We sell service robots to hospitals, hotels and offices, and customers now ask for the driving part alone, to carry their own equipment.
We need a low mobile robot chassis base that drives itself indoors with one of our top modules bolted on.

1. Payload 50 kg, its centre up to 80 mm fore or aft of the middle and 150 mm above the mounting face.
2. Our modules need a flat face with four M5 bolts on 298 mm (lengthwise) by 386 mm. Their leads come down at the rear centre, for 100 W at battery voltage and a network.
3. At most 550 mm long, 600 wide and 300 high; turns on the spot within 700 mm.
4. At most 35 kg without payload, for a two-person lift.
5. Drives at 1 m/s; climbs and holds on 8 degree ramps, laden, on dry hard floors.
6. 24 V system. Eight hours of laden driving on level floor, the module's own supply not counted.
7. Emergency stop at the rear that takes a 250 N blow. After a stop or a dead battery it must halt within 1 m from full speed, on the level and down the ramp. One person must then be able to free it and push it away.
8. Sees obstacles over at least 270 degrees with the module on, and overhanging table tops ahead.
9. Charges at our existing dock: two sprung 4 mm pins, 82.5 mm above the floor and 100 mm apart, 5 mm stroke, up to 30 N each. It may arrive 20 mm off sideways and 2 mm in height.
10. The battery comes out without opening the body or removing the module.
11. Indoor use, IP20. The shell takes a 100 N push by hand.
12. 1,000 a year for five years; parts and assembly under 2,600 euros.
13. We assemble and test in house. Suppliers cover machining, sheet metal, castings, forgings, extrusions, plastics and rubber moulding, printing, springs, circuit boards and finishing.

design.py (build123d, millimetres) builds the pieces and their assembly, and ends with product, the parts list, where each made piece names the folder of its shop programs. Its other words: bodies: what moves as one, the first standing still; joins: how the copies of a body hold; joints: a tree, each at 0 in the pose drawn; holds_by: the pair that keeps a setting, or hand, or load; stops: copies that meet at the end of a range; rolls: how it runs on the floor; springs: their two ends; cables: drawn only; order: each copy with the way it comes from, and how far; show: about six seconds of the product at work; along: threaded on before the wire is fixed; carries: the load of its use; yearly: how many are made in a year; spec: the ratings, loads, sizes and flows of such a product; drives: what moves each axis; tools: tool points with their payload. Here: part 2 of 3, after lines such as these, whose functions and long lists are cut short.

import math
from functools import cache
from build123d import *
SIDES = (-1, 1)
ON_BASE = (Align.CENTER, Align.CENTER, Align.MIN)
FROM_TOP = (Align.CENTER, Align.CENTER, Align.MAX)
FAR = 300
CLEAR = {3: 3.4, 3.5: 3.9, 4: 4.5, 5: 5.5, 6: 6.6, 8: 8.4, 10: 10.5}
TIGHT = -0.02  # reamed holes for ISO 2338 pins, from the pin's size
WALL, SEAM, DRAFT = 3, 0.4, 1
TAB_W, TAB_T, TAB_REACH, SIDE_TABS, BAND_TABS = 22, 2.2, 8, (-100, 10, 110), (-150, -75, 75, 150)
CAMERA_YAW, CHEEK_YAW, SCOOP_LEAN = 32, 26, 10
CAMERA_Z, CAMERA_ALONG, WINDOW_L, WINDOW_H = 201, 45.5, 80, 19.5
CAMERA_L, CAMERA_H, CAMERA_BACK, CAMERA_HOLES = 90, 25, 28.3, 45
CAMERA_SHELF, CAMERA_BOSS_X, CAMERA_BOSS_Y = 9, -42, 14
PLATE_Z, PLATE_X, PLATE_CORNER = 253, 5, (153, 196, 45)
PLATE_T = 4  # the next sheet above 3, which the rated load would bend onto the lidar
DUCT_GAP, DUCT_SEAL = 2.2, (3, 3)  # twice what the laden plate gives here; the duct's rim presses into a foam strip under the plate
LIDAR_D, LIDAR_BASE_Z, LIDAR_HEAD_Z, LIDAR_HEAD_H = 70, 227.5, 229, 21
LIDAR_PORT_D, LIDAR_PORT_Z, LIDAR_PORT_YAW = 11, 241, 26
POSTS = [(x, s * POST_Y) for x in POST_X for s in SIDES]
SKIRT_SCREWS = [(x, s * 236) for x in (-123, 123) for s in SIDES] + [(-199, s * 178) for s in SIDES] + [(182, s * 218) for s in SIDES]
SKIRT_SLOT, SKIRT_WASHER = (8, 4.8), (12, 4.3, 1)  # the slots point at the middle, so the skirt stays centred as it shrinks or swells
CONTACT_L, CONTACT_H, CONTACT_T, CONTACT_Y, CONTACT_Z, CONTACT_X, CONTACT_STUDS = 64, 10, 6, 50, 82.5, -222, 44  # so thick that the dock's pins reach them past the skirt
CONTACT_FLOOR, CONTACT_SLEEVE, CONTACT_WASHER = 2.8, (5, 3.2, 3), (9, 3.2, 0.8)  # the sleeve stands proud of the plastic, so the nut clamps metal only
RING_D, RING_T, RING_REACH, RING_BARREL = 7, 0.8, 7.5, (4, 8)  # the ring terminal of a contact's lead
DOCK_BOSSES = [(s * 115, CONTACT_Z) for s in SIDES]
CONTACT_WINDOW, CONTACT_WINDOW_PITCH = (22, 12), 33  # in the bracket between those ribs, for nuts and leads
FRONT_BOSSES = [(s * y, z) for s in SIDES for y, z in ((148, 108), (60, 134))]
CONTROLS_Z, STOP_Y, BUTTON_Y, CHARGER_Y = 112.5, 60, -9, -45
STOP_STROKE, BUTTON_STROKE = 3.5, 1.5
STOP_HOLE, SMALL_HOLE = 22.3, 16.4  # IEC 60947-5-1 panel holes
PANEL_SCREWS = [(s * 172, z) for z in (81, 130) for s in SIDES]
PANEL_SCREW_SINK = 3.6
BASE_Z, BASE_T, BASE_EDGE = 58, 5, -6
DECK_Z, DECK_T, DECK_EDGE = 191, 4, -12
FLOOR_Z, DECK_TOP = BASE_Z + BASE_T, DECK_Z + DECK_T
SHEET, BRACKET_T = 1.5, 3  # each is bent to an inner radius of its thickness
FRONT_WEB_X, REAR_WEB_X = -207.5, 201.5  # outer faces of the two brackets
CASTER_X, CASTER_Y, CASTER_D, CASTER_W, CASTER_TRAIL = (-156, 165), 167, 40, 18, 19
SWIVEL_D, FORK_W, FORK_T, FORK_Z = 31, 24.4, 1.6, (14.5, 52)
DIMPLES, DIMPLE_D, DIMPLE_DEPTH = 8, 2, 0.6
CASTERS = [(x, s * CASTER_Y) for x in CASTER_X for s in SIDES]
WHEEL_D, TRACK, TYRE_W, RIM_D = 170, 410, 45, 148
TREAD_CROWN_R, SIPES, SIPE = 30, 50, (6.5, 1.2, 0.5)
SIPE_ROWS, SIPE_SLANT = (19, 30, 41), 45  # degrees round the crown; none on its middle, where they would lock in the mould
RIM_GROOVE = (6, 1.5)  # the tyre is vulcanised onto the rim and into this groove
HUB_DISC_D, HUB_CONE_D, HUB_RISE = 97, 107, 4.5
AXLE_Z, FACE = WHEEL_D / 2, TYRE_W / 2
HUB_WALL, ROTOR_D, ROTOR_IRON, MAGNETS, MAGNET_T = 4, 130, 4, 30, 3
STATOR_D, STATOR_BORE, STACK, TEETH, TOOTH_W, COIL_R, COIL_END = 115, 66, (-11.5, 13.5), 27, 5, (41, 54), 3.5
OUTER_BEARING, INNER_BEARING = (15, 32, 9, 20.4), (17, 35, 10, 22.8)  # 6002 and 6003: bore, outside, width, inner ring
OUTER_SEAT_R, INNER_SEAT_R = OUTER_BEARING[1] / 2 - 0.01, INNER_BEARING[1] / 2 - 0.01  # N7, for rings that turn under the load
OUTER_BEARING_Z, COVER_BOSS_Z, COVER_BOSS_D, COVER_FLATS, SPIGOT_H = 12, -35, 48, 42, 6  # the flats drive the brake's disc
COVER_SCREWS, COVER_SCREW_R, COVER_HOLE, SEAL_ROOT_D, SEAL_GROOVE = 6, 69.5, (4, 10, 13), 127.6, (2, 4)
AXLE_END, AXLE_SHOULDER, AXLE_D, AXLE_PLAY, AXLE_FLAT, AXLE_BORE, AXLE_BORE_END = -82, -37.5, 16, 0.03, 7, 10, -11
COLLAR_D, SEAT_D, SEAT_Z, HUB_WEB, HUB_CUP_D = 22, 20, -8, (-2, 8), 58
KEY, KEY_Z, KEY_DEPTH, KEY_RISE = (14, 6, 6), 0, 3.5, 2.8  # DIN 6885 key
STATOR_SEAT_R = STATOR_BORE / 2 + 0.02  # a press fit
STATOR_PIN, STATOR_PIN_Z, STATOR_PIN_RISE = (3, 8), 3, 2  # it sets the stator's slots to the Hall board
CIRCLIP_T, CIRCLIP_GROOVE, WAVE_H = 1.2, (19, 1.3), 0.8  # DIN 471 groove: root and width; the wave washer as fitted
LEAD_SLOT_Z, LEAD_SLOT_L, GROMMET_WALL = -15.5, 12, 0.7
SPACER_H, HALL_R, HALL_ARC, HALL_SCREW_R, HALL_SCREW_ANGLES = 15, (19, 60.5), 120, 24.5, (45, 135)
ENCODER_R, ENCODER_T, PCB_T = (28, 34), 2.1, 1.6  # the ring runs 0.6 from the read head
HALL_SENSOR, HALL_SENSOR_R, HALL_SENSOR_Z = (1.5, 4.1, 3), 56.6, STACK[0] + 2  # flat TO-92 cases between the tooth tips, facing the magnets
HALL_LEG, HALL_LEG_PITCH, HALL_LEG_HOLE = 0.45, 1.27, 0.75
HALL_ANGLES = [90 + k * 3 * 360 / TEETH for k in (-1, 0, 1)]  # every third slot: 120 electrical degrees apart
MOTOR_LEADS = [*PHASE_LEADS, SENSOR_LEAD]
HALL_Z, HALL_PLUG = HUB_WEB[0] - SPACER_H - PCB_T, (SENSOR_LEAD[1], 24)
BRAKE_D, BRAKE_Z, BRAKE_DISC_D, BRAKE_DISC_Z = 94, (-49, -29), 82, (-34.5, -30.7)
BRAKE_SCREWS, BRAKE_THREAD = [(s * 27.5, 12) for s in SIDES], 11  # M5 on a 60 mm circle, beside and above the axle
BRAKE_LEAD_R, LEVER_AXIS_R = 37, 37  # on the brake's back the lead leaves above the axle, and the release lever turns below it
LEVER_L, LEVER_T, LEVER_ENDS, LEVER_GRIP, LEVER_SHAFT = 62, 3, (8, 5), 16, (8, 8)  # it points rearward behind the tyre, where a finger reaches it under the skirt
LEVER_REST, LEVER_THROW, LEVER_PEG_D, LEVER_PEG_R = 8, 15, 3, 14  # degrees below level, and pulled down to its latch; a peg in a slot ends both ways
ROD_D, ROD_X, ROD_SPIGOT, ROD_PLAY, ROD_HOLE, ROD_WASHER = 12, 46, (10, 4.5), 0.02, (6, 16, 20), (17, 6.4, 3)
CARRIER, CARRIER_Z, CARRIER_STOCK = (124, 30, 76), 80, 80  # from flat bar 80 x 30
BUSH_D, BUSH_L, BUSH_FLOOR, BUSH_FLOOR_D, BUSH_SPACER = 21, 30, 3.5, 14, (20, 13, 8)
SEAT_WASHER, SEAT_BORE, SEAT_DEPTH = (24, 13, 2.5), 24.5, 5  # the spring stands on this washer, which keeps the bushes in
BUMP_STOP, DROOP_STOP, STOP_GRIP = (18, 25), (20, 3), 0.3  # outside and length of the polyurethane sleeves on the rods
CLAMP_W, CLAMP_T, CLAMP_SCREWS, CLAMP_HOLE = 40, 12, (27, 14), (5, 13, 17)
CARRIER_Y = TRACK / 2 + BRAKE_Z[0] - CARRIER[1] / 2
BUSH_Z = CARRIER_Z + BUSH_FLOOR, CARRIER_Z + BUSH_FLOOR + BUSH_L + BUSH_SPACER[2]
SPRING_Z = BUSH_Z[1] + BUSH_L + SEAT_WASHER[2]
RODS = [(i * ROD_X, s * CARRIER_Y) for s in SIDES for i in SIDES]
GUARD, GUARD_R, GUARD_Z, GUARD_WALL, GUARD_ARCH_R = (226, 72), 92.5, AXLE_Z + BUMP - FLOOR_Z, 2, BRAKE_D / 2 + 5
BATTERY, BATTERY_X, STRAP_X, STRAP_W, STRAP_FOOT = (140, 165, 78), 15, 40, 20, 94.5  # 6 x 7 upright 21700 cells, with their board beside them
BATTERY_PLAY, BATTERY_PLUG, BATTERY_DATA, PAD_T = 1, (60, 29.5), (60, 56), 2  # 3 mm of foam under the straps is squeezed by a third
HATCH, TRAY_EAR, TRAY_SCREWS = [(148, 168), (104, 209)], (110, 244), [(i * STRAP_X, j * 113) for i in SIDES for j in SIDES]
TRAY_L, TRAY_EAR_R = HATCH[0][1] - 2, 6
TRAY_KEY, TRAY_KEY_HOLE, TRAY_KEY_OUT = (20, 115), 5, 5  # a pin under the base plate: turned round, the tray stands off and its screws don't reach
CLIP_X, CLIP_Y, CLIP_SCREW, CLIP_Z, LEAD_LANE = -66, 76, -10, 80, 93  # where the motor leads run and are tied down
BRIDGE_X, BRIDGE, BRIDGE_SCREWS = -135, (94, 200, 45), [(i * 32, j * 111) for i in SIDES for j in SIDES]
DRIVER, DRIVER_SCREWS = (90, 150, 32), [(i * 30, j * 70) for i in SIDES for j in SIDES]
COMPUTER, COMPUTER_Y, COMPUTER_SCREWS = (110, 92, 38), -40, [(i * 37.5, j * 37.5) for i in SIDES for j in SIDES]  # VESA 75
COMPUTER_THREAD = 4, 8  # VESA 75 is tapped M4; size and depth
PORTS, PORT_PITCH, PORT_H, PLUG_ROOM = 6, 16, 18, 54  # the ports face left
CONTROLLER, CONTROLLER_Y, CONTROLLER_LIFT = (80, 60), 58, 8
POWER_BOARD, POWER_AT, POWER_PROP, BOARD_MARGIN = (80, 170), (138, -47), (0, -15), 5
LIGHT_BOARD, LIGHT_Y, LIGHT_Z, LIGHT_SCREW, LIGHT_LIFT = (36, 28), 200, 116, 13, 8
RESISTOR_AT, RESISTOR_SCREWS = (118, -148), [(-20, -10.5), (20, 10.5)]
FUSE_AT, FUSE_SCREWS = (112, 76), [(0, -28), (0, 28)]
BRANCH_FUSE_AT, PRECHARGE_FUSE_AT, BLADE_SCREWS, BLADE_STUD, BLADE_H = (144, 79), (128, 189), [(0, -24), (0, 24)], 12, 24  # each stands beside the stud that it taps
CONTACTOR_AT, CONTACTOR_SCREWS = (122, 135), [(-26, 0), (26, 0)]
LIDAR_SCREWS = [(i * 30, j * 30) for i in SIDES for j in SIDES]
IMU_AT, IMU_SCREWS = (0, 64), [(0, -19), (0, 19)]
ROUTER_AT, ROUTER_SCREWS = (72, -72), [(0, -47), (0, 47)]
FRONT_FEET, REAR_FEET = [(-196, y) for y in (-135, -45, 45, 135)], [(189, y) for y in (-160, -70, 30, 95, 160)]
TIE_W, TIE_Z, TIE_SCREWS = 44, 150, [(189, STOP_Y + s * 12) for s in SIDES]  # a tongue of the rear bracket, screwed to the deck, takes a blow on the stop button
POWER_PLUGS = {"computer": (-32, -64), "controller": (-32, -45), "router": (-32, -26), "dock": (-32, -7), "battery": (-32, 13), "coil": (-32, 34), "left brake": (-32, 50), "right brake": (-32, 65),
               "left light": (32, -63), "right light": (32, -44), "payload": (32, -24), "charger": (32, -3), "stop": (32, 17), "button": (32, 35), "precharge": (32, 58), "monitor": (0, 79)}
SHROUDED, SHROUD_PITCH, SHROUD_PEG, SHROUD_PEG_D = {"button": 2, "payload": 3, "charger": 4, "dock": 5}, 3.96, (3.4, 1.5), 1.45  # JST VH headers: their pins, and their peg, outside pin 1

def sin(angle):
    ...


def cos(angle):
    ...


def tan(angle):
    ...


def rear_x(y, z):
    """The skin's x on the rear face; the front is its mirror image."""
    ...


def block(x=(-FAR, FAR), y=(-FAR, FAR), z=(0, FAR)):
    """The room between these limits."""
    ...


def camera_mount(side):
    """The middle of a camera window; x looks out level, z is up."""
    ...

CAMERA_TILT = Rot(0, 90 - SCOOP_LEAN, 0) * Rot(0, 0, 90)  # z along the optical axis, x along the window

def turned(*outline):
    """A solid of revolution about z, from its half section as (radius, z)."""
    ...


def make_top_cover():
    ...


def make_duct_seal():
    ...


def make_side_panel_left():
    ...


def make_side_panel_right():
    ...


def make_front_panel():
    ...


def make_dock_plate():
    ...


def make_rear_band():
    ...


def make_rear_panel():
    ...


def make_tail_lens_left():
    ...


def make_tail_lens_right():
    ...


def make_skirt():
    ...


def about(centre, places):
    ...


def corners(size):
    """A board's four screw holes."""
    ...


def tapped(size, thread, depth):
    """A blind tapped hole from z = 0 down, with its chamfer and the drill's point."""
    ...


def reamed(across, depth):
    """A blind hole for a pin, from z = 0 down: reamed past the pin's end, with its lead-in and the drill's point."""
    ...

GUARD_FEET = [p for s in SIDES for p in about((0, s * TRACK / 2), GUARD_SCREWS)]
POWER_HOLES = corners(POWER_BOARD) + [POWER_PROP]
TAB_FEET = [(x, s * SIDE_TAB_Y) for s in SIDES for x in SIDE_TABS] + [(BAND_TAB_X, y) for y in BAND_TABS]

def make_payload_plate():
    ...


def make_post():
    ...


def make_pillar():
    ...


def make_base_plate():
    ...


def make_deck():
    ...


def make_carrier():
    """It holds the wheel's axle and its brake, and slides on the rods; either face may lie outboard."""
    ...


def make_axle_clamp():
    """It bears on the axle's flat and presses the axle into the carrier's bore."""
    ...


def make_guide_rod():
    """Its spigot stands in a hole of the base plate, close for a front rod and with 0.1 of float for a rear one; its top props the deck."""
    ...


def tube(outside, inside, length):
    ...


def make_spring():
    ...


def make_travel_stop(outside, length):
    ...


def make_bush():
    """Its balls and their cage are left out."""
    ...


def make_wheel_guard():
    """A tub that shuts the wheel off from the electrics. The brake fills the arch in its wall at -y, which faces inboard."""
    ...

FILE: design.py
# Hub motor
def rim_groove():
    width, depth = RIM_GROOVE
    return Pos(0, 0, -width / 2) * tube(RIM_D, RIM_D - 2 * depth, width)


def make_tyre():
    crown, rim = WHEEL_D / 2 - TREAD_CROWN_R, RIM_D / 2
    shoulder = crown + math.sqrt(TREAD_CROWN_R**2 - FACE**2)
    with BuildPart() as tyre:
        with BuildSketch(Plane.XZ):
            with BuildLine():
                Polyline((shoulder, -FACE), (rim, -FACE), (rim, FACE), (shoulder, FACE))
                ThreePointArc((shoulder, FACE), (WHEEL_D / 2, 0), (shoulder, -FACE))
            make_face()
        revolve(axis=Axis.Z)
        add(rim_groove())
        # Herringbone sipes
        rows = [Rot(0, 0, k * 180 / SIPES) * Pos(crown, 0, 0) * Rot(0, 90 - s * tilt, 0) * Pos(0, 0, TREAD_CROWN_R) * Rot(0, 0, s * SIPE_SLANT * (-1) ** k) for s in SIDES for k, tilt in enumerate(SIPE_ROWS)]
        with Locations([Rot(0, 0, k * 360 / SIPES) * row for k in range(SIPES) for row in rows]):
            Box(SIPE[0], SIPE[1], 2 * SIPE[2], mode=Mode.SUBTRACT)
    return tyre.part


def shell_outside():
    """The hub shell's turned outer face, from the axis to the rim."""
    return [(0, FACE + HUB_RISE), (HUB_DISC_D / 2, FACE + HUB_RISE), (HUB_CONE_D / 2, FACE), (RIM_D / 2 - 0.5, FACE), (RIM_D / 2, FACE - 0.5)]


def shell_floor():
    """Its floor as cast, from the rotor's shoulder in to the bearing boss."""
    low, high, r = FACE - HUB_WALL, FACE + HUB_RISE - HUB_WALL, ROTOR_D / 2 - 3
    return [(r, STACK[1]), (r - 0.3, low - 2), (r - 2.3, low), (HUB_CONE_D / 2 - 1.5, low), (HUB_DISC_D / 2 - 1.5, high), (23, high), (21, high - 2), (20.5, OUTER_BEARING_Z)]


def make_hub_shell():
    bore, seat, back, high = ROTOR_D / 2, OUTER_SEAT_R, OUTER_BEARING_Z + OUTER_BEARING[2], FACE + HUB_RISE - HUB_WALL
    with BuildPart() as shell:
        add(turned(*shell_outside(), (RIM_D / 2, 0.8 - FACE), (RIM_D / 2 - 0.8, -FACE), (bore + 0.6, -FACE), (bore, 1.4 - FACE), (bore, STACK[1]), *shell_floor(),
                   (seat + 0.5, OUTER_BEARING_Z), (seat, OUTER_BEARING_Z + 0.5), (seat, back), (seat - 2.5, back), (seat - 2.7, high), (0, high)))
        add(rim_groove(), mode=Mode.SUBTRACT)
        with Locations(Pos(0, 0, -FACE) * Rot(180, 0, 0)), PolarLocations(COVER_SCREW_R, COVER_SCREWS):
            add(tapped(*COVER_HOLE), mode=Mode.SUBTRACT)
    return shell.part


def cover_back():
    """The hub cover's inboard face, from the bearing boss out to the rim."""
    back, r = -FACE - HUB_WALL, COVER_BOSS_D / 2
    return [(r - 1, COVER_BOSS_Z), (r, COVER_BOSS_Z + 1), (r, back - 2), (r + 2, back), (RIM_D / 2 - 0.7, back), (RIM_D / 2 - 0.2, back + 0.5)]


def cover_inside():
    """Its inner face, from the spigot in to the bearing's shoulder."""
    spigot, seat, bottom, top = ROTOR_D / 2 - 0.03, INNER_SEAT_R, -FACE - INNER_BEARING[2], SPIGOT_H - FACE
    return [(spigot, top - 0.6), (spigot - 0.6, top), (spigot - 3.5, top), (spigot - 3.5, -FACE), (seat + 0.5, -FACE), (seat, -FACE - 0.5), (seat, bottom), (seat - 3, bottom)]


def make_hub_cover():
    back, inside = cover_back(), cover_inside()
    with BuildPart() as cover:
        add(turned(*back, (back[-1][0], -FACE), (inside[0][0], -FACE), *inside, (inside[-1][0], COVER_BOSS_Z)))
        with Locations((0, 0, SEAL_GROOVE[0] - FACE)):
            add(tube(RIM_D, SEAL_ROOT_D, SEAL_GROOVE[1] - SEAL_GROOVE[0]), mode=Mode.SUBTRACT)
        with BuildSketch(Plane.XY.offset(COVER_BOSS_Z)):
            Circle(COVER_BOSS_D)
            Rectangle(COVER_FLATS, COVER_FLATS, mode=Mode.SUBTRACT)
        extrude(amount=BRAKE_Z[1] - COVER_BOSS_Z, mode=Mode.SUBTRACT)
        with PolarLocations(COVER_SCREW_R, COVER_SCREWS):
            Cylinder(CLEAR[4] / 2, FAR, mode=Mode.SUBTRACT)
    return cover.part


def axle_outline():
    """The axle's steps, from the clamp end to the outer bearing. The inner bearing is tight on it; the outer one slides."""
    r, inner, collar, seat, outer = (AXLE_D - AXLE_PLAY) / 2, INNER_BEARING[0] / 2 + 0.004, COLLAR_D / 2, SEAT_D / 2 + 0.01, OUTER_BEARING[0] / 2 - 0.005
    end, waist = OUTER_BEARING_Z + OUTER_BEARING[2], OUTER_BEARING_Z - WAVE_H
    return ([(r - 0.5, AXLE_END), (r, AXLE_END + 0.5), (r, AXLE_SHOULDER), (inner - 0.2, AXLE_SHOULDER), (inner, AXLE_SHOULDER + 0.6), (inner, -FACE), (collar, -FACE)],
            [(collar, SEAT_Z), (seat, SEAT_Z), (seat, waist - 1), (seat - 0.4, waist), (outer, waist), (outer, end - 0.6), (outer - 0.6, end)])


def make_axle():
    inboard, outboard = axle_outline()
    with BuildPart() as axle:
        add(turned((0, AXLE_END), *inboard, *outboard, (0, outboard[-1][1])))
        add(turned((0, AXLE_END), (AXLE_BORE / 2 + 0.5, AXLE_END), (AXLE_BORE / 2, AXLE_END + 0.5), (AXLE_BORE / 2, AXLE_BORE_END), (0, AXLE_BORE_END + AXLE_BORE / 2 / tan(59))), mode=Mode.SUBTRACT)
        with Locations((0, 0, HUB_WEB[1])):
            add(tube(COLLAR_D, *CIRCLIP_GROOVE), mode=Mode.SUBTRACT)
        add(block(y=(AXLE_FLAT, FAR), z=(AXLE_END, BRAKE_Z[0] + 1)), mode=Mode.SUBTRACT)
        for floor, z, length, width in ((SEAT_D / 2 - KEY_DEPTH, KEY_Z, *KEY[:2]), (0, LEAD_SLOT_Z, LEAD_SLOT_L, AXLE_BORE)):
            with BuildSketch(Plane.XZ.offset(-floor)), Locations((0, z)):
                SlotOverall(length, width, rotation=90)
            extrude(amount=-COLLAR_D, mode=Mode.SUBTRACT)
    return axle.part


def stator_hub_outline():
    """Its outside, from the boss's end to the lip that stops the stator."""
    r = STATOR_SEAT_R
    return [(15.5, SEAT_Z), (16, SEAT_Z + 0.5), (16, HUB_WEB[0]), (r - 0.5, HUB_WEB[0]), (r, HUB_WEB[0] + 1), (r, STACK[1]), (r + 1.5, STACK[1]), (r + 1.5, STACK[1] + 2)]


def make_stator_hub():
    bore, cup = SEAT_D / 2, HUB_CUP_D / 2
    with BuildPart() as hub:
        add(turned((bore + 0.5, SEAT_Z), *stator_hub_outline(), (cup, STACK[1] + 2), (cup, HUB_WEB[1]), (bore, HUB_WEB[1]), (bore, SEAT_Z + 0.5)))
        add(block((-KEY[1] / 2, KEY[1] / 2), (0, bore + KEY_RISE), (SEAT_Z, HUB_WEB[1])), mode=Mode.SUBTRACT)
        with Locations([(HALL_SCREW_R * cos(a), HALL_SCREW_R * sin(a)) for a in HALL_SCREW_ANGLES]):
            Cylinder(3 / 2, FAR, mode=Mode.SUBTRACT)
        with Locations(Pos(0, -STATOR_SEAT_R, STATOR_PIN_Z) * Rot(90, 0, 0)):
            add(reamed(STATOR_PIN[0] + TIGHT, STATOR_PIN[1] - STATOR_PIN_RISE), mode=Mode.SUBTRACT)
    return hub.part


def make_key():
    with BuildPart() as key:
        with BuildSketch(Plane.XZ):
            SlotOverall(*KEY[:2], rotation=90)
        extrude(amount=-KEY[2])
    return key.part


def make_stator():
    r = STATOR_D / 2
    with BuildPart() as stator:
        with BuildSketch(Plane.XY.offset(STACK[0])):
            Circle(r)
            Circle(COIL_R[1] + 0.8, mode=Mode.SUBTRACT)
            with PolarLocations(r, TEETH, start_angle=90):
                Rectangle(8, 2.2, mode=Mode.SUBTRACT)
            with Locations([Rot(0, 0, a) * Pos(HALL_SENSOR_R - HALL_SENSOR[0] / 2 - 0.05, 0) for a in HALL_ANGLES]):
                Rectangle(4, HALL_SENSOR[1] + 0.1, align=(Align.MIN, Align.CENTER), mode=Mode.SUBTRACT)
            with PolarLocations(sum(COIL_R) / 2, TEETH, start_angle=-90):
                Rectangle(COIL_R[1] - COIL_R[0] + 4, TOOTH_W)
            Circle(COIL_R[0] - 1)
            Circle(STATOR_BORE / 2, mode=Mode.SUBTRACT)
            Rectangle(STATOR_PIN[0] + 0.06, STATOR_BORE / 2 + STATOR_PIN_RISE + 0.5, align=(Align.CENTER, Align.MAX), mode=Mode.SUBTRACT)
        extrude(amount=STACK[1] - STACK[0])
    return stator.part


def make_winding():
    stack = STACK[1] - STACK[0]
    with BuildPart() as coil:
        with BuildSketch(Plane.YZ.offset(COIL_R[0])), Locations((0, sum(STACK) / 2)):
            RectangleRounded(TOOTH_W + 4, stack + 2 * COIL_END, 4)
            Rectangle(TOOTH_W, stack, mode=Mode.SUBTRACT)
        extrude(amount=COIL_R[1] - COIL_R[0])
    with BuildPart() as winding:
        with PolarLocations(0, TEETH, start_angle=-90):
            add(coil.part)
        with Locations((0, 0, STACK[0] - 3)):  # the ring of phase links
            add(tube(2 * COIL_R[0] + 3, 2 * COIL_R[0] - 7, 2.5))
    return winding.part


def make_magnet_ring():
    iron = ROTOR_D / 2 - ROTOR_IRON
    with BuildPart() as ring:
        with BuildSketch(Plane.XY.offset(STACK[0])):
            Circle(iron)
            Circle(iron - MAGNET_T, mode=Mode.SUBTRACT)
            with PolarLocations(iron, MAGNETS):
                Rectangle(4 * MAGNET_T, 1.2, mode=Mode.SUBTRACT)
            with BuildSketch():
                Circle(ROTOR_D / 2 - 0.05)
                Circle(iron, mode=Mode.SUBTRACT)
        extrude(amount=STACK[1] - STACK[0])
    return ring.part


def make_hall_sensor():
    with BuildPart() as sensor:
        Box(*HALL_SENSOR, align=ON_BASE)
        with GridLocations(0, HALL_LEG_PITCH, 1, 3):
            Cylinder(HALL_LEG / 2, HALL_SENSOR_Z - HALL_Z + 0.8, align=FROM_TOP)
    return sensor.part


def make_brake():
    """Magnet, armature and counter plate in one case. It is piloted on the axle, whose shoulder it stops."""
    (back, front), r, bore, mouth = BRAKE_Z, BRAKE_D / 2, AXLE_D / 2 + 0.02, COVER_BOSS_D / 2 + 3
    low, high, room = BRAKE_DISC_Z[0] - 0.1, BRAKE_DISC_Z[1] + 0.1, BRAKE_DISC_D / 2 + 1
    with BuildPart() as brake:
        add(turned((bore, back), (r - 0.5, back), (r, back + 0.5), (r, front - 0.5), (r - 0.5, front), (mouth, front), (mouth, high), (room, high), (room, low), (mouth, low), (mouth, AXLE_SHOULDER), (bore, AXLE_SHOULDER)))
        with Locations([(x, y, back) for x, y in BRAKE_SCREWS]):
            Cylinder(5 / 2, BRAKE_THREAD, align=ON_BASE, mode=Mode.SUBTRACT)
        # Bearing of the release cam, and a peg for the lever of either hand
        with Locations((0, -LEVER_AXIS_R, back)):
            Cylinder(LEVER_SHAFT[0] / 2 + 0.03, LEVER_SHAFT[1] + 0.1, align=ON_BASE, mode=Mode.SUBTRACT)
            with Locations([Rot(0, 0, 270 + s * (90 - LEVER_REST - LEVER_THROW / 2)) * Pos(LEVER_PEG_R, 0) for s in SIDES]):
                Cylinder(LEVER_PEG_D / 2, LEVER_T, align=FROM_TOP)
    return brake.part


def make_brake_lever():
    """Its cam draws the armature off the disc, and latches past centre. The cam and its switch lie inside the brake."""
    hub, tip = LEVER_ENDS
    with BuildPart() as lever:
        with BuildSketch(Plane.XY.offset(-0.1)):
            Polygon((0, -hub), (LEVER_L, -tip), (LEVER_L, tip), (0, hub), align=None)
            Circle(hub)
            with BuildLine(mode=Mode.PRIVATE) as way:
                CenterArc((0, 0), LEVER_PEG_R, -LEVER_THROW / 2, LEVER_THROW)
            SlotArc(way.wire(), LEVER_PEG_D + 0.04, mode=Mode.SUBTRACT)
        extrude(amount=-LEVER_T)
        with Locations((0, 0, -0.1 - LEVER_T)):
            Cylinder(LEVER_SHAFT[0] / 2, LEVER_SHAFT[1] + LEVER_T + 0.1, align=ON_BASE)
            with Locations((LEVER_L, 0)):
                Cylinder(tip, LEVER_GRIP + LEVER_T, align=ON_BASE)
    return lever.part


def make_brake_disc():
    with BuildPart() as disc:
        with BuildSketch(Plane.XY.offset(BRAKE_DISC_Z[0])):
            Circle(BRAKE_DISC_D / 2)
            RectangleRounded(COVER_FLATS + 0.1, COVER_FLATS + 0.1, 8, mode=Mode.SUBTRACT)
        extrude(amount=BRAKE_DISC_Z[1] - BRAKE_DISC_Z[0])
    return disc.part


def make_encoder_ring():
    return tube(2 * ENCODER_R[1], 2 * ENCODER_R[0], ENCODER_T)


def make_seal():
    with BuildPart() as seal:
        Torus(ROTOR_D / 2 - 0.75, 0.75)
    return seal.part


def make_slot_grommet():
    """It lines the axle's slot down to the bore."""
    with BuildPart() as grommet:
        for grow, depth, mode in ((0, (AXLE_BORE - COLLAR_D) / 2, Mode.ADD), (0.8, 1, Mode.ADD), (-GROMMET_WALL, COLLAR_D, Mode.SUBTRACT)):
            with BuildSketch():
                SlotOverall(LEAD_SLOT_L + 2 * grow, AXLE_BORE + 2 * grow)
            extrude(amount=depth, both=grow < 0, mode=mode)
    return grommet.part


def make_lead_seal():
    """It shuts the axle's bore round the four leads; its section is squeezed by a fifth."""
    with BuildPart() as seal:
        add(turned((0, -1), (6, -1), (6, 0), (AXLE_BORE / 2 + 0.4, 0), (AXLE_BORE / 2 + 0.4, 6.5), (AXLE_BORE / 2 - 0.2, 8), (0, 8)))
        for size, x, y, _ in MOTOR_LEADS:
            with Locations((x, y)):
                Cylinder(size / 2, FAR, mode=Mode.SUBTRACT)
    return seal.part


def make_circlip():
    root = CIRCLIP_GROOVE[0] / 2
    with BuildPart() as circlip:
        with BuildSketch():
            with Locations((0, 0.5)):
                Circle(root + 2.1)
            with Locations((0, -root - 1.6)), GridLocations(6, 0, 2, 1):
                Circle(2)
                Circle(1, mode=Mode.SUBTRACT)
            Circle(root, mode=Mode.SUBTRACT)
            Rectangle(2, FAR, align=(Align.CENTER, Align.MAX), mode=Mode.SUBTRACT)
        extrude(amount=CIRCLIP_T)
    return circlip.part


def make_wave_washer():
    return tube(SEAT_D, OUTER_BEARING[0] + 0.3, WAVE_H)  # the room that its waves fill as fitted


def ball_row(bearing, play=0.0):
    """The room that a bearing's balls sweep; they are drawn as one with the outer ring."""
    with BuildPart() as row:
        with Locations((0, 0, bearing[2] / 2)):
            Torus((bearing[0] + bearing[1]) / 4, 0.28 * (bearing[1] - bearing[0]) / 2 + play)
    return row.part


def make_inner_ring(bearing):
    with BuildPart() as ring:
        add(tube(bearing[3], bearing[0], bearing[2]))
        add(ball_row(bearing, 0.05), mode=Mode.SUBTRACT)
    return ring.part


def make_outer_ring(bearing):
    r, bore, width = bearing[1] / 2, bearing[3] / 2 + 0.05, bearing[2]
    with BuildPart() as ring:
        add(turned((bore, 0.3), (r - 2.7, 0.3), (r - 2.7, 0), (r, 0), (r, width), (r - 2.7, width), (r - 2.7, width - 0.3), (bore, width - 0.3)))
        add(ball_row(bearing))
    return ring.part


# Boards
def make_hall_board():
    with BuildPart() as board:
        with BuildSketch() as outline:
            Circle(HALL_R[1])
            Circle(HALL_R[0], mode=Mode.SUBTRACT)
            Polygon((0, 0), (FAR * sin(HALL_ARC / 2), FAR * cos(HALL_ARC / 2)), (-FAR * sin(HALL_ARC / 2), FAR * cos(HALL_ARC / 2)), align=None, mode=Mode.INTERSECT)
            with Locations([(HALL_SCREW_R * cos(a), HALL_SCREW_R * sin(a)) for a in HALL_SCREW_ANGLES]):
                Circle(1.6, mode=Mode.SUBTRACT)
            with Locations([Rot(0, 0, a) * Pos(HALL_SENSOR_R, 0) for a in HALL_ANGLES]), GridLocations(0, HALL_LEG_PITCH, 1, 3):
                Circle(HALL_LEG_HOLE / 2, mode=Mode.SUBTRACT)
        extrude(amount=PCB_T)
    return board.part


def bare_board(size, holes):
    with BuildPart() as board:
        with BuildSketch():
            RectangleRounded(*size, 2)
            with Locations(holes):
                Circle(1.6, mode=Mode.SUBTRACT)
        extrude(amount=PCB_T)
    return board.part


def make_power_board():
    with BuildPart() as board:
        add(bare_board(POWER_BOARD, POWER_HOLES))
        for plug, pins in SHROUDED.items():
            x, y = POWER_PLUGS[plug]
            side = math.copysign(1, x)
            with Locations((x + side * SHROUD_PEG[0], y + side * ((pins - 1) * SHROUD_PITCH / 2 + SHROUD_PEG[1]))):
                Hole(SHROUD_PEG_D / 2)
    return board.part


def make_controller_board():
    return bare_board(CONTROLLER, corners(CONTROLLER))


def make_light_board():
    return bare_board(LIGHT_BOARD, [(s * LIGHT_SCREW, 0) for s in SIDES])


# Bent sheet, each piece folded along a middle line of (x, z) points and wide along y
def hat(half, foot, low, high):
    return [(-foot, low), (-half, low), (-half, high), (half, high), (half, low), (foot, low)]


MID, HALF_T = SHEET / 2, BRACKET_T / 2
TRAY_WALL, STRAP_WALL = (side / 2 + BATTERY_PLAY + MID for side in BATTERY[:2])

TRAY_LINE = [(-TRAY_WALL, 20), (-TRAY_WALL, MID), (TRAY_WALL, MID), (TRAY_WALL, 20)]
STRAP_LINE = hat(STRAP_WALL, STRAP_FOOT + 7.5, MID, BATTERY[2] + PAD_T + MID)
BRIDGE_LINE = hat(BRIDGE[1] / 2, BRIDGE[1] / 2 + 19, MID, BRIDGE[2] + MID)
FRONT_LINE = [(FRONT_WEB_X + HALF_T, 142), (FRONT_WEB_X + HALF_T, FLOOR_Z + HALF_T), (FRONT_WEB_X + 19.5, FLOOR_Z + HALF_T)]
REAR_LINE = [(REAR_WEB_X - 19.5, FLOOR_Z + HALF_T), (REAR_WEB_X - HALF_T, FLOOR_Z + HALF_T), (REAR_WEB_X - HALF_T, DECK_Z - HALF_T), (REAR_WEB_X - 19.5, DECK_Z - HALF_T)]
CAMERA_LINE = [(CAMERA_BOSS_X - 8, CAMERA_SHELF), *((-(CAMERA_BACK + MID) / cos(SCOOP_LEAN) - z * tan(SCOOP_LEAN), z) for z in (CAMERA_SHELF, -14))]


def folded(line, width, thickness=SHEET):
    with BuildPart() as strip:
        with BuildSketch(Plane.XZ):
            with BuildLine():
                FilletPolyline(*line, radius=1.5 * thickness)
            trace(line_width=thickness)
        extrude(amount=width / 2, both=True)
    return strip.part


def make_battery_tray():
    """Its ears are screwed to the base plate from below, so the pack drops out with it. Their lower edges are broken, and drawn square."""
    with BuildPart() as tray:
        add(folded(TRAY_LINE, TRAY_L))
        with BuildSketch():
            RectangleRounded(*TRAY_EAR, TRAY_EAR_R)
        extrude(amount=SHEET)
        with Locations(TRAY_SCREWS):
            Cylinder(CLEAR[4] / 2, 4 * SHEET, mode=Mode.SUBTRACT)
        with Locations(TRAY_KEY):
            Cylinder(TRAY_KEY_HOLE / 2, 4 * SHEET, mode=Mode.SUBTRACT)
        with GridLocations(2 * STRAP_X, 2 * STRAP_FOOT, 2, 2):
            Cylinder(4 / 2, 4 * SHEET, mode=Mode.SUBTRACT)
    return tray.part


def make_battery_strap():
    with BuildPart() as strap:
        add(folded(STRAP_LINE, STRAP_W))
        with GridLocations(2 * STRAP_FOOT, 0, 2, 1):
            Cylinder(CLEAR[4] / 2, 4 * SHEET, mode=Mode.SUBTRACT)
    return strap.part


def make_bridge():
    """It spans the driver; its x runs across the robot."""
    with BuildPart() as bridge:
        add(folded(BRIDGE_LINE, BRIDGE[0]))
        with BuildSketch():
            for hole, places in ((CLEAR[4], BRIDGE_SCREWS), (CLEAR[COMPUTER_THREAD[0]], about((0, COMPUTER_Y), COMPUTER_SCREWS)), (4.2, about((0, CONTROLLER_Y), corners(CONTROLLER)))):
                with Locations([(y, x) for x, y in places]):
                    Circle(hole / 2)
            with Locations((COMPUTER_Y, 0)), GridLocations(12, 0, 5, 1):
                SlotOverall(56, 6, rotation=90)
        extrude(amount=2 * BRIDGE[2], mode=Mode.SUBTRACT)
        with BuildSketch(Plane.YZ), Locations((0, BRIDGE[2] / 2 + MID)):
            RectangleRounded(BRIDGE[0] - 30, BRIDGE[2] - 25, 5)
        extrude(amount=BRIDGE[1], both=True, mode=Mode.SUBTRACT)
    return bridge.part


def make_front_bracket():
    with BuildPart() as bracket:
        add(folded(FRONT_LINE, 316, BRACKET_T))
        with BuildSketch(Plane.YZ):
            with Locations(FRONT_BOSSES + DOCK_BOSSES):
                Circle(CLEAR[3.5] / 2)
            with Locations([(s * CONTACT_Y, CONTACT_Z) for s in SIDES]), GridLocations(CONTACT_WINDOW_PITCH, 0, 2, 1):
                SlotOverall(*CONTACT_WINDOW)
        extrude(amount=-FAR, mode=Mode.SUBTRACT)
        with Locations([(x, y, FLOOR_Z) for x, y in FRONT_FEET]):
            Cylinder(CLEAR[4] / 2, 4 * BRACKET_T, mode=Mode.SUBTRACT)
    return bracket.part


LIGHT_STANDOFFS = [(s * LIGHT_Y, LIGHT_Z + k * LIGHT_SCREW) for s in SIDES for k in SIDES]


REAR_WINDOWS = [(-68, 106, 144, 48), (STOP_Y, 110, 30, 32), (140, LIGHT_Z, 26, 24)]  # y, z, width, height


def make_rear_bracket():
    with BuildPart() as bracket:
        add(folded(REAR_LINE, 2 * LIGHT_Y + 20, BRACKET_T))
        with BuildSketch(Plane.YZ):
            with Locations((STOP_Y, TIE_Z)), GridLocations(TIE_W + FAR, 0, 2, 1):
                RectangleRounded(FAR, FAR, 10, align=(Align.CENTER, Align.MIN))
            for y, z, width, height in REAR_WINDOWS:
                with Locations((y, z)):
                    RectangleRounded(width, height, 6)
            with Locations((0, 94)), GridLocations(2 * 182 + 60, 0, 2, 1):
                RectangleRounded(60, 60, 4, align=(Align.CENTER, Align.MAX))
            with Locations(PANEL_SCREWS + LIGHT_STANDOFFS):
                Circle(4.2 / 2)
        extrude(amount=FAR, mode=Mode.SUBTRACT)
        with Locations([(x, y, FLOOR_Z) for x, y in REAR_FEET]):
            Cylinder(CLEAR[4] / 2, 4 * BRACKET_T, mode=Mode.SUBTRACT)
        with Locations([(x, y, DECK_Z) for x, y in TIE_SCREWS]):
            Cylinder(4.2 / 2, 4 * BRACKET_T, mode=Mode.SUBTRACT)
    return bracket.part


def make_camera_bracket():
    with BuildPart() as bracket:
        add(folded(CAMERA_LINE, CAMERA_HOLES + 13))
        with Locations(CAMERA_TILT * Pos(0, 0, -CAMERA_BACK)), GridLocations(CAMERA_HOLES, 0, 2, 1):
            Cylinder(CLEAR[3] / 2, 4 * SHEET, mode=Mode.SUBTRACT)
        with Locations((CAMERA_BOSS_X, 0, CAMERA_SHELF)), GridLocations(0, 2 * CAMERA_BOSS_Y, 1, 2):
            Cylinder(CLEAR[3.5] / 2, 4 * SHEET, mode=Mode.SUBTRACT)
    return bracket.part


def make_charging_contact():
    with BuildPart() as contact:
        with BuildSketch():
            SlotOverall(CONTACT_L, CONTACT_H)
            with GridLocations(CONTACT_STUDS, 0, 2, 1):
                Circle(3 / 2, mode=Mode.SUBTRACT)
        extrude(amount=CONTACT_T)
    return contact.part


# Bought units
def make_ring_terminal():
    """Its barrel is bent up square, and holds the lead."""
    with BuildPart() as terminal:
        with BuildSketch():
            Circle(RING_D / 2)
            Rectangle(RING_REACH, RING_BARREL[0] - 1, align=(Align.MIN, Align.CENTER))
            Circle(CONTACT_WASHER[1] / 2, mode=Mode.SUBTRACT)
        extrude(amount=RING_T)
        with Locations((RING_REACH, 0)):
            Cylinder(RING_BARREL[0] / 2, RING_BARREL[1], align=ON_BASE)
    return terminal.part


def make_caster_stem():
    r, z = SWIVEL_D / 2, FORK_Z[1]
    with BuildPart() as stem:
        add(turned((0, z - 4.6), (9, z - 4.6), (9, z - 2.6), (5, z - 2.6), (5, z + 2.1), (r - 1, z + 2.1), (r, z + 2.8), (r, BASE_Z), (5, BASE_Z), (5, BASE_Z + 19), (4.2, BASE_Z + 20), (0, BASE_Z + 20)))
        with BuildSketch(Plane.XY.offset(BASE_Z + 20)):  # socket for a hex key
            RegularPolygon(5 / 2, 6, major_radius=False)
        extrude(amount=-5, mode=Mode.SUBTRACT)
    return stem.part


def make_caster_fork():
    r, (low, top) = SWIVEL_D / 2, FORK_Z
    with BuildPart() as fork:
        for wall, mode in ((0, Mode.ADD), (FORK_T, Mode.SUBTRACT)):
            with BuildSketch():
                Circle(r - wall)
                Rectangle(2 * CASTER_TRAIL, FORK_W - 2 * wall, align=(Align.MIN, Align.CENTER))
            extrude(amount=top - 2.5 * bool(wall), mode=mode)
        with BuildSketch(Plane.XZ) as side:
            Polygon((-r, top), (-r, top - 5), (10, low), (25.5, low), (23.5, top - 1.5), (10, top), align=None)
            fillet(side.vertices().group_by(Axis.Y)[0], 2)
        extrude(amount=r, both=True, mode=Mode.INTERSECT)
        add(block((-r - 1, 2 - r), (-4, 4), (top - 5.5, top)))
        add(turned((0, top - 0.5), (r - 1.5, top - 0.5), (r - 1.5, top), (r, top + 0.8), (r, top + 1.4), (r - 1, top + 2.05), (0, top + 2.05)))
        Cylinder(5.05, FAR, mode=Mode.SUBTRACT)
        # Axle sleeve, bolt and nut
        with Locations(Pos(CASTER_TRAIL, 0, CASTER_D / 2) * Rot(90, 0, 0)):
            Cylinder(3, FORK_W - FORK_T)
            Cylinder(2, FORK_W + 10, align=(Align.CENTER, Align.CENTER, Align.CENTER))
        with BuildSketch(Plane.XZ.offset(FORK_W / 2), Plane.XZ.offset(-FORK_W / 2 - 3.2)), Locations((CASTER_TRAIL, CASTER_D / 2)):
            RegularPolygon(3.5, 6, major_radius=False, rotation=30)
        extrude(amount=3.2)
    return fork.part


def make_caster_wheel():
    r, half, hub = CASTER_D / 2, CASTER_W / 2, FORK_W / 2 - FORK_T - 0.1
    side = [(3.05, hub), (5, hub), (5, half - 5), (14, half - 1), (14, half), (r - 1, half), (r, half - 1.5)]
    with BuildPart() as wheel:
        add(turned(*side, *((x, -z) for x, z in reversed(side))))
        # Dimples in the tread: one row in the middle, and one between them on each shoulder
        with Locations([Rot(0, 0, (k + 0.5 + row / 2) * 360 / DIMPLES) * Pos(r, 0, row * (half - 3)) * Rot(0, 90, 0) for k in range(DIMPLES) for row in (-1, 0, 1)]):
            Cylinder(DIMPLE_D / 2, 2 * DIMPLE_DEPTH, mode=Mode.SUBTRACT)
    return wheel.part


def make_lidar_base():
    height = LIDAR_BASE_Z - DECK_TOP
    with BuildPart() as base:
        with BuildSketch():
            RectangleRounded(70, 70, 5)
            with Locations(LIDAR_SCREWS):
                Circle(CLEAR[3] / 2, mode=Mode.SUBTRACT)
        extrude(amount=3)
        Cylinder(LIDAR_D / 2 + 0.5, height, align=ON_BASE)
        Cylinder(25, height + 1.45, align=ON_BASE)
        Cylinder(10, height + 10, align=ON_BASE)
        with Locations((0, -32)):  # motor pod
            Box(28, 24, 18, align=ON_BASE)
            with Locations((0, -12)):
                Cylinder(14, 18, align=ON_BASE)
        add(block((-40, 0), (-7, 7), (4, 12)))
    return base.part


def make_lidar_head():
    r = LIDAR_D / 2
    with BuildPart() as head:
        add(turned((10.05, 0), (r - 0.8, 0), (r, 0.8), (r, LIDAR_HEAD_H - 1), (r - 1, LIDAR_HEAD_H), (0, LIDAR_HEAD_H), (0, 8.6), (10.05, 8.6)))
        with Locations([Rot(0, 0, 180 + s * LIDAR_PORT_YAW) * Pos(r, 0, LIDAR_PORT_Z - LIDAR_HEAD_Z) * Rot(0, 90, 0) for s in SIDES]):
            add(turned((0, 0), (LIDAR_PORT_D / 2, 0), (LIDAR_PORT_D / 2, -8), (3.5, -8), (2, -7), (0, -6.7)), mode=Mode.SUBTRACT)
    return head.part


def make_camera():
    with BuildPart() as camera:
        with BuildSketch(Plane.XY.offset(-CAMERA_BACK)):
            SlotOverall(CAMERA_L, CAMERA_H)
        extrude(amount=CAMERA_BACK - WALL - 0.3)
        with BuildSketch(Plane.XY.offset(-0.3)):
            SlotOverall(WINDOW_L - 3.2, WINDOW_H - 1.5)
        extrude(amount=-WALL)
        for pitch, r in ((60, 4), (28, 5.5)):
            with GridLocations(pitch, 0, 2, 1):
                add(turned((0, 0), (r, 0), (r, -1.6), (r - 1.2, -1.6), (r - 2, -0.9), (0, -0.5)), mode=Mode.SUBTRACT)
        with Locations((0, 0, -CAMERA_BACK)), GridLocations(CAMERA_HOLES, 0, 2, 1):
            Cylinder(3 / 2, 6, align=ON_BASE, mode=Mode.SUBTRACT)
    return camera.part


def make_stop_body():
    return turned((0, -40), (10.5, -40), (10.5, -13), (11, -12), (11, 1), (14.5, 1), (14.5, 7), (13, 7), (13, 16), (0, 16))


def make_stop_head():
    with BuildPart() as head:
        add(turned((13.05, 7 + STOP_STROKE), (14.5, 7 + STOP_STROKE), (14.5, 23.5), (17, 23.5), (20, 25.3), (20, 28.3), (17.5, 30), (0, 30.4), (0, 16.5 + STOP_STROKE), (13.05, 16.5 + STOP_STROKE)))
        fillet([e for e in head.edges().filter_by(GeomType.CIRCLE) if e.radius > 19], 1.5)
    return head.part


def make_stop_plate():
    with BuildPart() as plate:
        with BuildSketch():
            Circle(15)
            Rectangle(30, 44, align=(Align.CENTER, Align.MAX))
            Circle(STOP_HOLE / 2, mode=Mode.SUBTRACT)
        extrude(amount=1)
    return plate.part


def make_power_switch():
    return turned((0, -26), (7.5, -26), (7.5, -14), (8, -13), (8, 0), (9.5, 0), (9.5, 1), (8, 2.2), (6.7, 2.2), (6.7, -3 - BUTTON_STROKE), (0, -3 - BUTTON_STROKE))


def make_power_button():
    return turned((0, -3), (6.65, -3), (6.65, 2), (6.2, 2.4), (0, 2.6))


def make_socket(pins):
    with BuildPart() as socket:
        add(turned((0, -14), (6, -14), (6, -10), (8, -10), (8, 0), (9.5, 0), (9.5, 1.5), (8, 1.5), (8, 5), (0, 5)))
        with Locations((0, 0, 5)), PolarLocations(3.6, pins, start_angle=180):
            Cylinder(1.2, 8, align=FROM_TOP, mode=Mode.SUBTRACT)
    return socket.part


# Bought units under the covers
def make_battery():
    with BuildPart() as pack:
        Box(*BATTERY, align=ON_BASE)
        fillet(pack.edges(), 5)
        with Locations((*BATTERY_PLUG, BATTERY[2])):  # XT90 socket
            Box(10, 22, 8, align=ON_BASE)
        with Locations((*BATTERY_DATA, BATTERY[2])):  # data socket
            Box(6, 10, 8, align=ON_BASE)
    return pack.part


def make_battery_pad():
    with BuildPart() as pad:
        Box(STRAP_W, BATTERY[1] - 15, PAD_T, align=ON_BASE)
    return pad.part


def make_lead_clip():
    """A screw-down mount, with its tie drawn tight round one motor's four leads."""
    height = CLIP_Z - FLOOR_Z
    with BuildPart() as clip:
        with BuildSketch():
            with Locations((CLIP_SCREW / 2, 0)):
                RectangleRounded(10 - CLIP_SCREW, 10, 2)
            with Locations((CLIP_SCREW, 0)):
                Circle(CLEAR[4] / 2, mode=Mode.SUBTRACT)
        extrude(amount=3)
        with BuildSketch(Plane.XZ):
            Rectangle(6, height, align=(Align.CENTER, Align.MIN))
            for grow, mode in ((1.2, Mode.ADD), (0.05, Mode.SUBTRACT)):
                for size, x, y, _ in MOTOR_LEADS:
                    with Locations((x, height - y)):
                        Circle(size / 2 + grow, mode=mode)
        extrude(amount=2.5, both=True)
    return clip.part


def footed(size, foot, holes, screw):
    """A case on a 3 mm mounting flange."""
    with BuildPart() as case:
        with BuildSketch():
            RectangleRounded(*foot, 3)
            with Locations(holes):
                Circle(CLEAR[screw] / 2, mode=Mode.SUBTRACT)
        extrude(amount=3)
        with BuildSketch():
            RectangleRounded(*size[:2], 2)
        extrude(amount=size[2])
    return case.part


def make_driver():
    with BuildPart() as driver:
        add(footed((DRIVER[0], DRIVER[1] - 22, DRIVER[2]), DRIVER[:2], DRIVER_SCREWS, 4))
        with Locations((0, 0, DRIVER[2])), GridLocations(7, 0, 12, 1):  # fins
            Box(4.5, DRIVER[1], 6, align=FROM_TOP, mode=Mode.SUBTRACT)
        for y, width in ((-52, 18), (-35, 12), (-20, 12), (0, 22), (20, 12), (35, 12), (52, 18)):  # plugs
            with Locations((DRIVER[0] / 2, y, 17)):
                Box(12, width, 12)
    return driver.part


def make_computer():
    with BuildPart() as computer:
        with BuildSketch():
            RectangleRounded(*COMPUTER[:2], 6)
        extrude(amount=COMPUTER[2])
        with Locations((0, 0, COMPUTER[2])):  # fan grille
            for r in range(14, 40, 6):
                add(turned((r, 0), (r + 3, 0), (r + 3, -2), (r, -2)), mode=Mode.SUBTRACT)
        with Locations((0, -COMPUTER[1] / 2, PORT_H)), GridLocations(PORT_PITCH, 0, PORTS, 1):
            Box(12, 4, 7, mode=Mode.SUBTRACT)
        with Locations(COMPUTER_SCREWS):
            Cylinder(COMPUTER_THREAD[0] / 2, COMPUTER_THREAD[1], align=ON_BASE, mode=Mode.SUBTRACT)
    return computer.part


def make_router():
    return footed((58, 84, 18), (58, 104), ROUTER_SCREWS, 3)


def make_inertial_module():
    return footed((30, 28, 12), (30, 48), IMU_SCREWS, 3)


def make_fuse_holder():
    with BuildPart() as holder:
        add(footed((24, 44, 18), (24, 66), FUSE_SCREWS, 4))
        Box(12, 16, 25, align=ON_BASE)
        with GridLocations(0, 30, 1, 2):
            Cylinder(4, 24, align=ON_BASE)
    return holder.part


def make_blade_holder():
    with BuildPart() as holder:
        add(footed((20, 36, 16), (20, 58), BLADE_SCREWS, 4))
        Box(19, 6, BLADE_H + 2, align=ON_BASE)
        with GridLocations(0, 2 * BLADE_STUD, 1, 2):
            Cylinder(4, BLADE_H, align=ON_BASE)
    return holder.part


def make_contactor():
    with BuildPart() as contactor:
        add(footed((38, 40, 38), (64, 24), CONTACTOR_SCREWS, 4))
        with GridLocations(0, 22, 1, 2):
            Cylinder(4, 46, align=ON_BASE)
    return contactor.part


def make_resistor():
    with BuildPart() as resistor:
        add(footed((50, 14, 16), (50, 29), RESISTOR_SCREWS, 3))
        with Locations(Pos(0, 0, 9) * Rot(0, 90, 0)):
            Cylinder(1.5, 68)
    return resistor.part


# Standard parts
def shank(size, length):
    return [(0, -length), (0.39 * size, -length), (size / 2, 0.12 * size - length)]


def make_screw(kind, size, length):
    """ISO 4762 "cap", ISO 7380 "button", ISO 10642 "sunk" or a pan-head "tapping" screw."""
    r = size / 2
    if kind == "cap":
        head, key = {3: (2.75, 2.5), 5: (4.25, 4), 6: (5, 5)}[size]
        outline, top = [*shank(size, length), (r, 0), (head, 0), (head, 0.9 * size), (0.9 * head, size)], size
    elif kind == "button":
        head, top, key = {3: 2.85, 4: 3.8, 6: 5.25, 8: 7}[size], 0.55 * size, {3: 2, 4: 2.5, 6: 4, 8: 5}[size]
        outline = [*shank(size, length), (r, 0), (head, 0), (head, 0.15 * top), (0.8 * head, 0.65 * top), (0.45 * head, top)]
    elif kind == "sunk":
        head, top, key = 1.12 * size, 0, {4: 2.5, 6: 4}[size]
        outline = [*shank(size, length), (r, r - head), (head, 0)]
    else:
        top, key = 2.9, 2.5
        outline = [(0, -length), (0.35, -length), (r, 2.8 - length), (r, 0), (3.3, 0), (3.3, 1.7), (2.25, top)]
    with BuildPart() as screw:
        add(turned(*outline, (0, top)))
        with BuildSketch(Plane.XY.offset(top)):
            RegularPolygon(key / 2, 6, major_radius=False)
        extrude(amount=-0.42 * size, mode=Mode.SUBTRACT)
    return screw.part


def make_nut(size, flats, height):
    with BuildPart() as nut:
        with BuildSketch():
            RegularPolygon(flats / 2, 6, major_radius=False)
            Circle(size / 2, mode=Mode.SUBTRACT)
        extrude(amount=height)
    return nut.part


def make_lock_nut(size, flats, height, overall):
    """ISO 10511, with its nylon collar."""
    with BuildPart() as nut:
        add(make_nut(size, flats, height))
        add(turned((size / 2, height), (0.47 * flats, height), (0.4 * flats, overall), (size / 2, overall)))
    return nut.part


def make_clinch_nut():
    return turned((1.5, -0.9), (2.1, -0.9), (2.1, 0), (3.15, 0), (3.15, 1.5), (1.5, 1.5))


def make_spacer():
    with BuildPart() as spacer:
        add(make_nut(3, 5.5, SPACER_H))
        add(turned(*shank(3, 6), (1.5, SPACER_H - 8), (0, SPACER_H - 8)))
    return spacer.part


def make_dowel(size, length):
    r, lead_in = size / 2, size / 10
    return turned((0, 0), (r - lead_in, 0), (r, lead_in), (r, length - lead_in), (r - lead_in, length), (0, length))


def make_stud(size, length=12):
    return turned((0, 0), (size / 2, 0), (size / 2, length - 0.12 * size), (0.39 * size, length), (0, length))


# Places. The right motor is the left one turned half round; each lies with its axle's flat down.
UNDER, REARWARD, FORWARD = Rot(180, 0, 0), Rot(0, 90, 0), Rot(0, -90, 0)
UNITS = [Rot(0, 0, 0), Rot(0, 0, 180)]
BRAKES = [unit * Pos(0, -TRACK / 2, AXLE_Z) * Rot(90, 0, 0) for unit in UNITS]
HUBS = [brake * Rot(0, 0, 180) for brake in BRAKES]
MOUNTS = [camera_mount(s) for s in SIDES]
CONTACT_POSTS = [Pos(CONTACT_X, s * (CONTACT_Y + k * CONTACT_STUDS / 2), CONTACT_Z) * REARWARD * Rot(0, 0, -90 * s) for k in (1, -1) for s in SIDES]  # the outer two take the leads
CONTACTS = [Pos(CONTACT_X, s * CONTACT_Y, CONTACT_Z) * FORWARD * Rot(0, 0, 90) for s in SIDES]
LIGHTS = [Pos(REAR_WEB_X - BRACKET_T + LIGHT_LIFT, s * LIGHT_Y, LIGHT_Z) * REARWARD * Rot(0, 0, 90 + 90 * s) for s in SIDES]
HALL_POSTS = [hub * Pos(HALL_SCREW_R * cos(a), HALL_SCREW_R * sin(a), 0) for hub in HUBS for a in HALL_SCREW_ANGLES]
BRIDGE_Z = FLOOR_Z + BRIDGE[2]
CONTROLLER_AT, CONTROLLER_Z, POWER_Z = (BRIDGE_X, CONTROLLER_Y), BRIDGE_Z + CONTROLLER_LIFT, FLOOR_Z + SPACER_H
STRAPS = [(BATTERY_X + s * STRAP_X, 0) for s in SIDES]
CONTROLLER_FEET = about(CONTROLLER_AT, corners(CONTROLLER))


def at(places, z, turn=Rot(0, 0, 0)):
    return [Pos(x, y, z) * turn for x, y in places]


def outward(y, places, turn=Rot(0, 0, 0)):
    """Places at y on both sides, each given as (x, z), with their own z pointing outboard."""
    return [Pos(x, s * y, z) * Rot(-90 * s, 0, 0) * turn for s in SIDES for x, z in places]


def each(places, piece):
    return [place * piece for place in places]


if __name__ == "__main__":
    m3, m4, short_m4, spacer = make_screw("button", 3, 6), make_screw("button", 4, 8), make_screw("button", 4, 6), make_spacer()
    carrier_in, clamp_z, ring_z = CARRIER_Y - CARRIER[1] / 2, AXLE_Z - AXLE_FLAT - CLAMP_T, CONTACT_SLEEVE[2] + CONTACT_WASHER[2]
    levers = [place * Rot(0, 0, s * LEVER_REST) for s, place in zip(SIDES, outward(TRACK / 2 + BRAKE_Z[0], [(0, AXLE_Z - LEVER_AXIS_R)]))]
    panel_screws = [Pos(rear_x(y, z) - PANEL_SCREW_SINK, y, z) * REARWARD for y, z in PANEL_SCREWS]
    assembly = Compound(children=[
        Pos(0, 0, BASE_Z) * make_base_plate(),  # Base plate-1
        Pos(0, 0, DECK_Z) * make_deck(),  # Deck-1
        Pos(0, 0, PLATE_Z) * make_payload_plate(),  # Payload plate-1
        *each(at(POSTS, FLOOR_Z), make_pillar()),  # Pillar
        *each(at(POSTS, DECK_TOP), make_post()),  # Post
        *each(at(POSTS, BASE_Z, UNDER), make_screw("sunk", 6, 20)),  # Base screw
        *each(at(POSTS, PLATE_Z + PLATE_T), make_screw("sunk", 4, 20)),  # Plate screw
        Pos() * make_top_cover(),  # Top cover-1
        Pos(0, 0, PLATE_Z - DUCT_SEAL[1]) * make_duct_seal(),  # Duct seal-1
        Pos() * make_side_panel_left(),  # Side panel left-1
        Pos() * make_side_panel_right(),  # Side panel right-1
        Pos() * make_front_panel(),  # Front panel-1
        Pos() * make_dock_plate(),  # Dock plate-1
        Pos() * make_rear_band(),  # Rear band-1
        Pos() * make_rear_panel(),  # Rear panel-1
        Pos() * make_tail_lens_left(),  # Tail lens left-1
        Pos() * make_tail_lens_right(),  # Tail lens right-1
        Pos() * make_skirt(),  # Skirt-1
        *each(at(SKIRT_SCREWS, FLOOR_Z + WALL), tube(*SKIRT_WASHER)),  # Skirt washer
        *each(at(SKIRT_SCREWS, FLOOR_Z + WALL + SKIRT_WASHER[2]), make_screw("button", 4, 10)),  # Skirt screw
        *each(at(TAB_FEET, DECK_TOP + TAB_T + 0.1), m4),  # Tab screw
        Pos() * make_front_bracket(),  # Front bracket-1
        Pos() * make_rear_bracket(),  # Rear bracket-1
        *each(at(FRONT_FEET + REAR_FEET, FLOOR_Z + BRACKET_T), m4),  # Bracket screw
        *each([Pos(FRONT_WEB_X + BRACKET_T, y, z) * REARWARD for y, z in FRONT_BOSSES + DOCK_BOSSES], make_screw("tapping", 3.5, 13)),  # Front screw
        *each([Pos(REAR_WEB_X - BRACKET_T, y, z) * FORWARD for y, z in PANEL_SCREWS] + at(TIE_SCREWS, DECK_Z - BRACKET_T, UNDER), make_clinch_nut()),  # Bracket nut
        *each(at(TIE_SCREWS, DECK_TOP), make_screw("button", 3, 10)),  # Tie screw
        *each(panel_screws[:2], make_screw("cap", 3, 20)),  # Lower panel screw
        *each(panel_screws[2:], make_screw("cap", 3, 25)),  # Upper panel screw
        *each(CONTACTS, make_charging_contact()),  # Charging contact
        *each([c * Pos(s * CONTACT_STUDS / 2, 0, CONTACT_T) * UNDER for c in CONTACTS for s in SIDES], make_stud(3, 18)),  # Contact stud
        *each(CONTACT_POSTS, tube(*CONTACT_SLEEVE)),  # Contact sleeve
        *each([post * Pos(0, 0, CONTACT_SLEEVE[2]) for post in CONTACT_POSTS], tube(*CONTACT_WASHER)),  # Contact washer
        *each([post * Pos(0, 0, ring_z) for post in CONTACT_POSTS[:2]], make_ring_terminal()),  # Ring terminal
        *each([post * Pos(0, 0, ring_z + RING_T * (k < 2)) for k, post in enumerate(CONTACT_POSTS)], make_lock_nut(3, 5.5, 2.4, 4)),  # Contact nut
        *each(at(CASTERS, 0), make_caster_stem()),  # Caster stem
        *each(at(CASTERS, 0), make_caster_fork()),  # Caster fork
        *each(at(about((CASTER_TRAIL, 0), CASTERS), CASTER_D / 2, Rot(90, 0, 0)), make_caster_wheel()),  # Caster wheel
        *each(at(CASTERS, FLOOR_Z), tube(20, 10.5, 2)),  # Caster washer
        *each(at(CASTERS, FLOOR_Z + 2), make_lock_nut(10, 16, 8.4, 11.4)),  # Caster nut
        *each(at(RODS, FLOOR_Z), make_guide_rod()),  # Guide rod
        *each(at(RODS, BASE_Z, UNDER), tube(*ROD_WASHER)),  # Rod washer
        *each(at(RODS, BASE_Z - ROD_WASHER[2], UNDER) + at(RODS, DECK_TOP), make_screw("button", 6, 16)),  # Rod screw
        *each(at(RODS, DECK_Z, UNDER), make_travel_stop(*BUMP_STOP)),  # Bump stop
        *each(at(RODS, FLOOR_Z), make_travel_stop(*DROOP_STOP)),  # Droop stop
        *each(at(RODS, BUSH_Z[0]) + at(RODS, BUSH_Z[1]), make_bush()),  # Bush
        *each(at(RODS, BUSH_Z[0] + BUSH_L), tube(*BUSH_SPACER)),  # Bush spacer
        *each(at(RODS, BUSH_Z[1] + BUSH_L), tube(*SEAT_WASHER)),  # Seat washer
        *each(at(RODS, SPRING_Z), make_spring()),  # Spring
        *each(at([(0, s * CARRIER_Y) for s in SIDES], CARRIER_Z), make_carrier()),  # Carrier
        *each(at([(0, s * CARRIER_Y) for s in SIDES], clamp_z), make_axle_clamp()),  # Axle clamp
        *each([Pos(i * CLAMP_SCREWS[0] / 2, s * CARRIER_Y + j * CLAMP_SCREWS[1] / 2, clamp_z) * UNDER for s in SIDES for i in SIDES for j in SIDES], make_screw("cap", 5, 25)),  # Clamp screw
        *each(BRAKES, make_brake()),  # Brake
        *each(BRAKES, make_brake_disc()),  # Brake disc
        *each(levers, make_brake_lever()),  # Brake lever
        *each(outward(carrier_in, about((0, AXLE_Z), BRAKE_SCREWS), UNDER), make_screw("cap", 5, 40)),  # Brake screw
        *each([unit * Pos(0, TRACK / 2, FLOOR_Z) for unit in UNITS[::-1]], make_wheel_guard()),  # Wheel guard
        *each(at(GUARD_FEET, FLOOR_Z + GUARD_WALL), m4),  # Guard screw
        *each(HUBS, make_axle()),  # Axle
        *each([hub * Pos(0, SEAT_D / 2 - KEY_DEPTH, KEY_Z) for hub in HUBS], make_key()),  # Key
        *each([hub * Pos(0, COLLAR_D / 2, LEAD_SLOT_Z) * Rot(-90, 0, 90) for hub in HUBS], make_slot_grommet()),  # Slot grommet
        *each([hub * Pos(0, 0, AXLE_END) for hub in HUBS], make_lead_seal()),  # Lead seal
        *each([hub * Pos(0, 0, HUB_WEB[1]) for hub in HUBS], make_circlip()),  # Circlip
        *each([hub * Pos(0, 0, OUTER_BEARING_Z - WAVE_H) for hub in HUBS], make_wave_washer()),  # Wave washer
        *each(HUBS, make_stator_hub()),  # Stator hub
        *each([hub * Pos(0, STATOR_PIN[1] - STATOR_PIN_RISE - STATOR_BORE / 2, STATOR_PIN_Z) * Rot(90, 0, 0) for hub in HUBS], make_dowel(*STATOR_PIN)),  # Stator pin
        *each(HUBS, make_stator()),  # Stator
        *each(HUBS, make_winding()),  # Winding

        *each([post * Pos(0, 0, HUB_WEB[0]) * UNDER for post in HALL_POSTS], spacer),  # Hall spacer
        *each([hub * Pos(0, 0, HALL_Z) for hub in HUBS], make_hall_board()),  # Hall board
        *each([hub * Rot(0, 0, a) * Pos(HALL_SENSOR_R, 0, HALL_SENSOR_Z) for hub in HUBS for a in HALL_ANGLES], make_hall_sensor()),  # Hall sensor
        *each([post * Pos(0, 0, HALL_Z) * UNDER for post in HALL_POSTS], m3),  # Hall screw
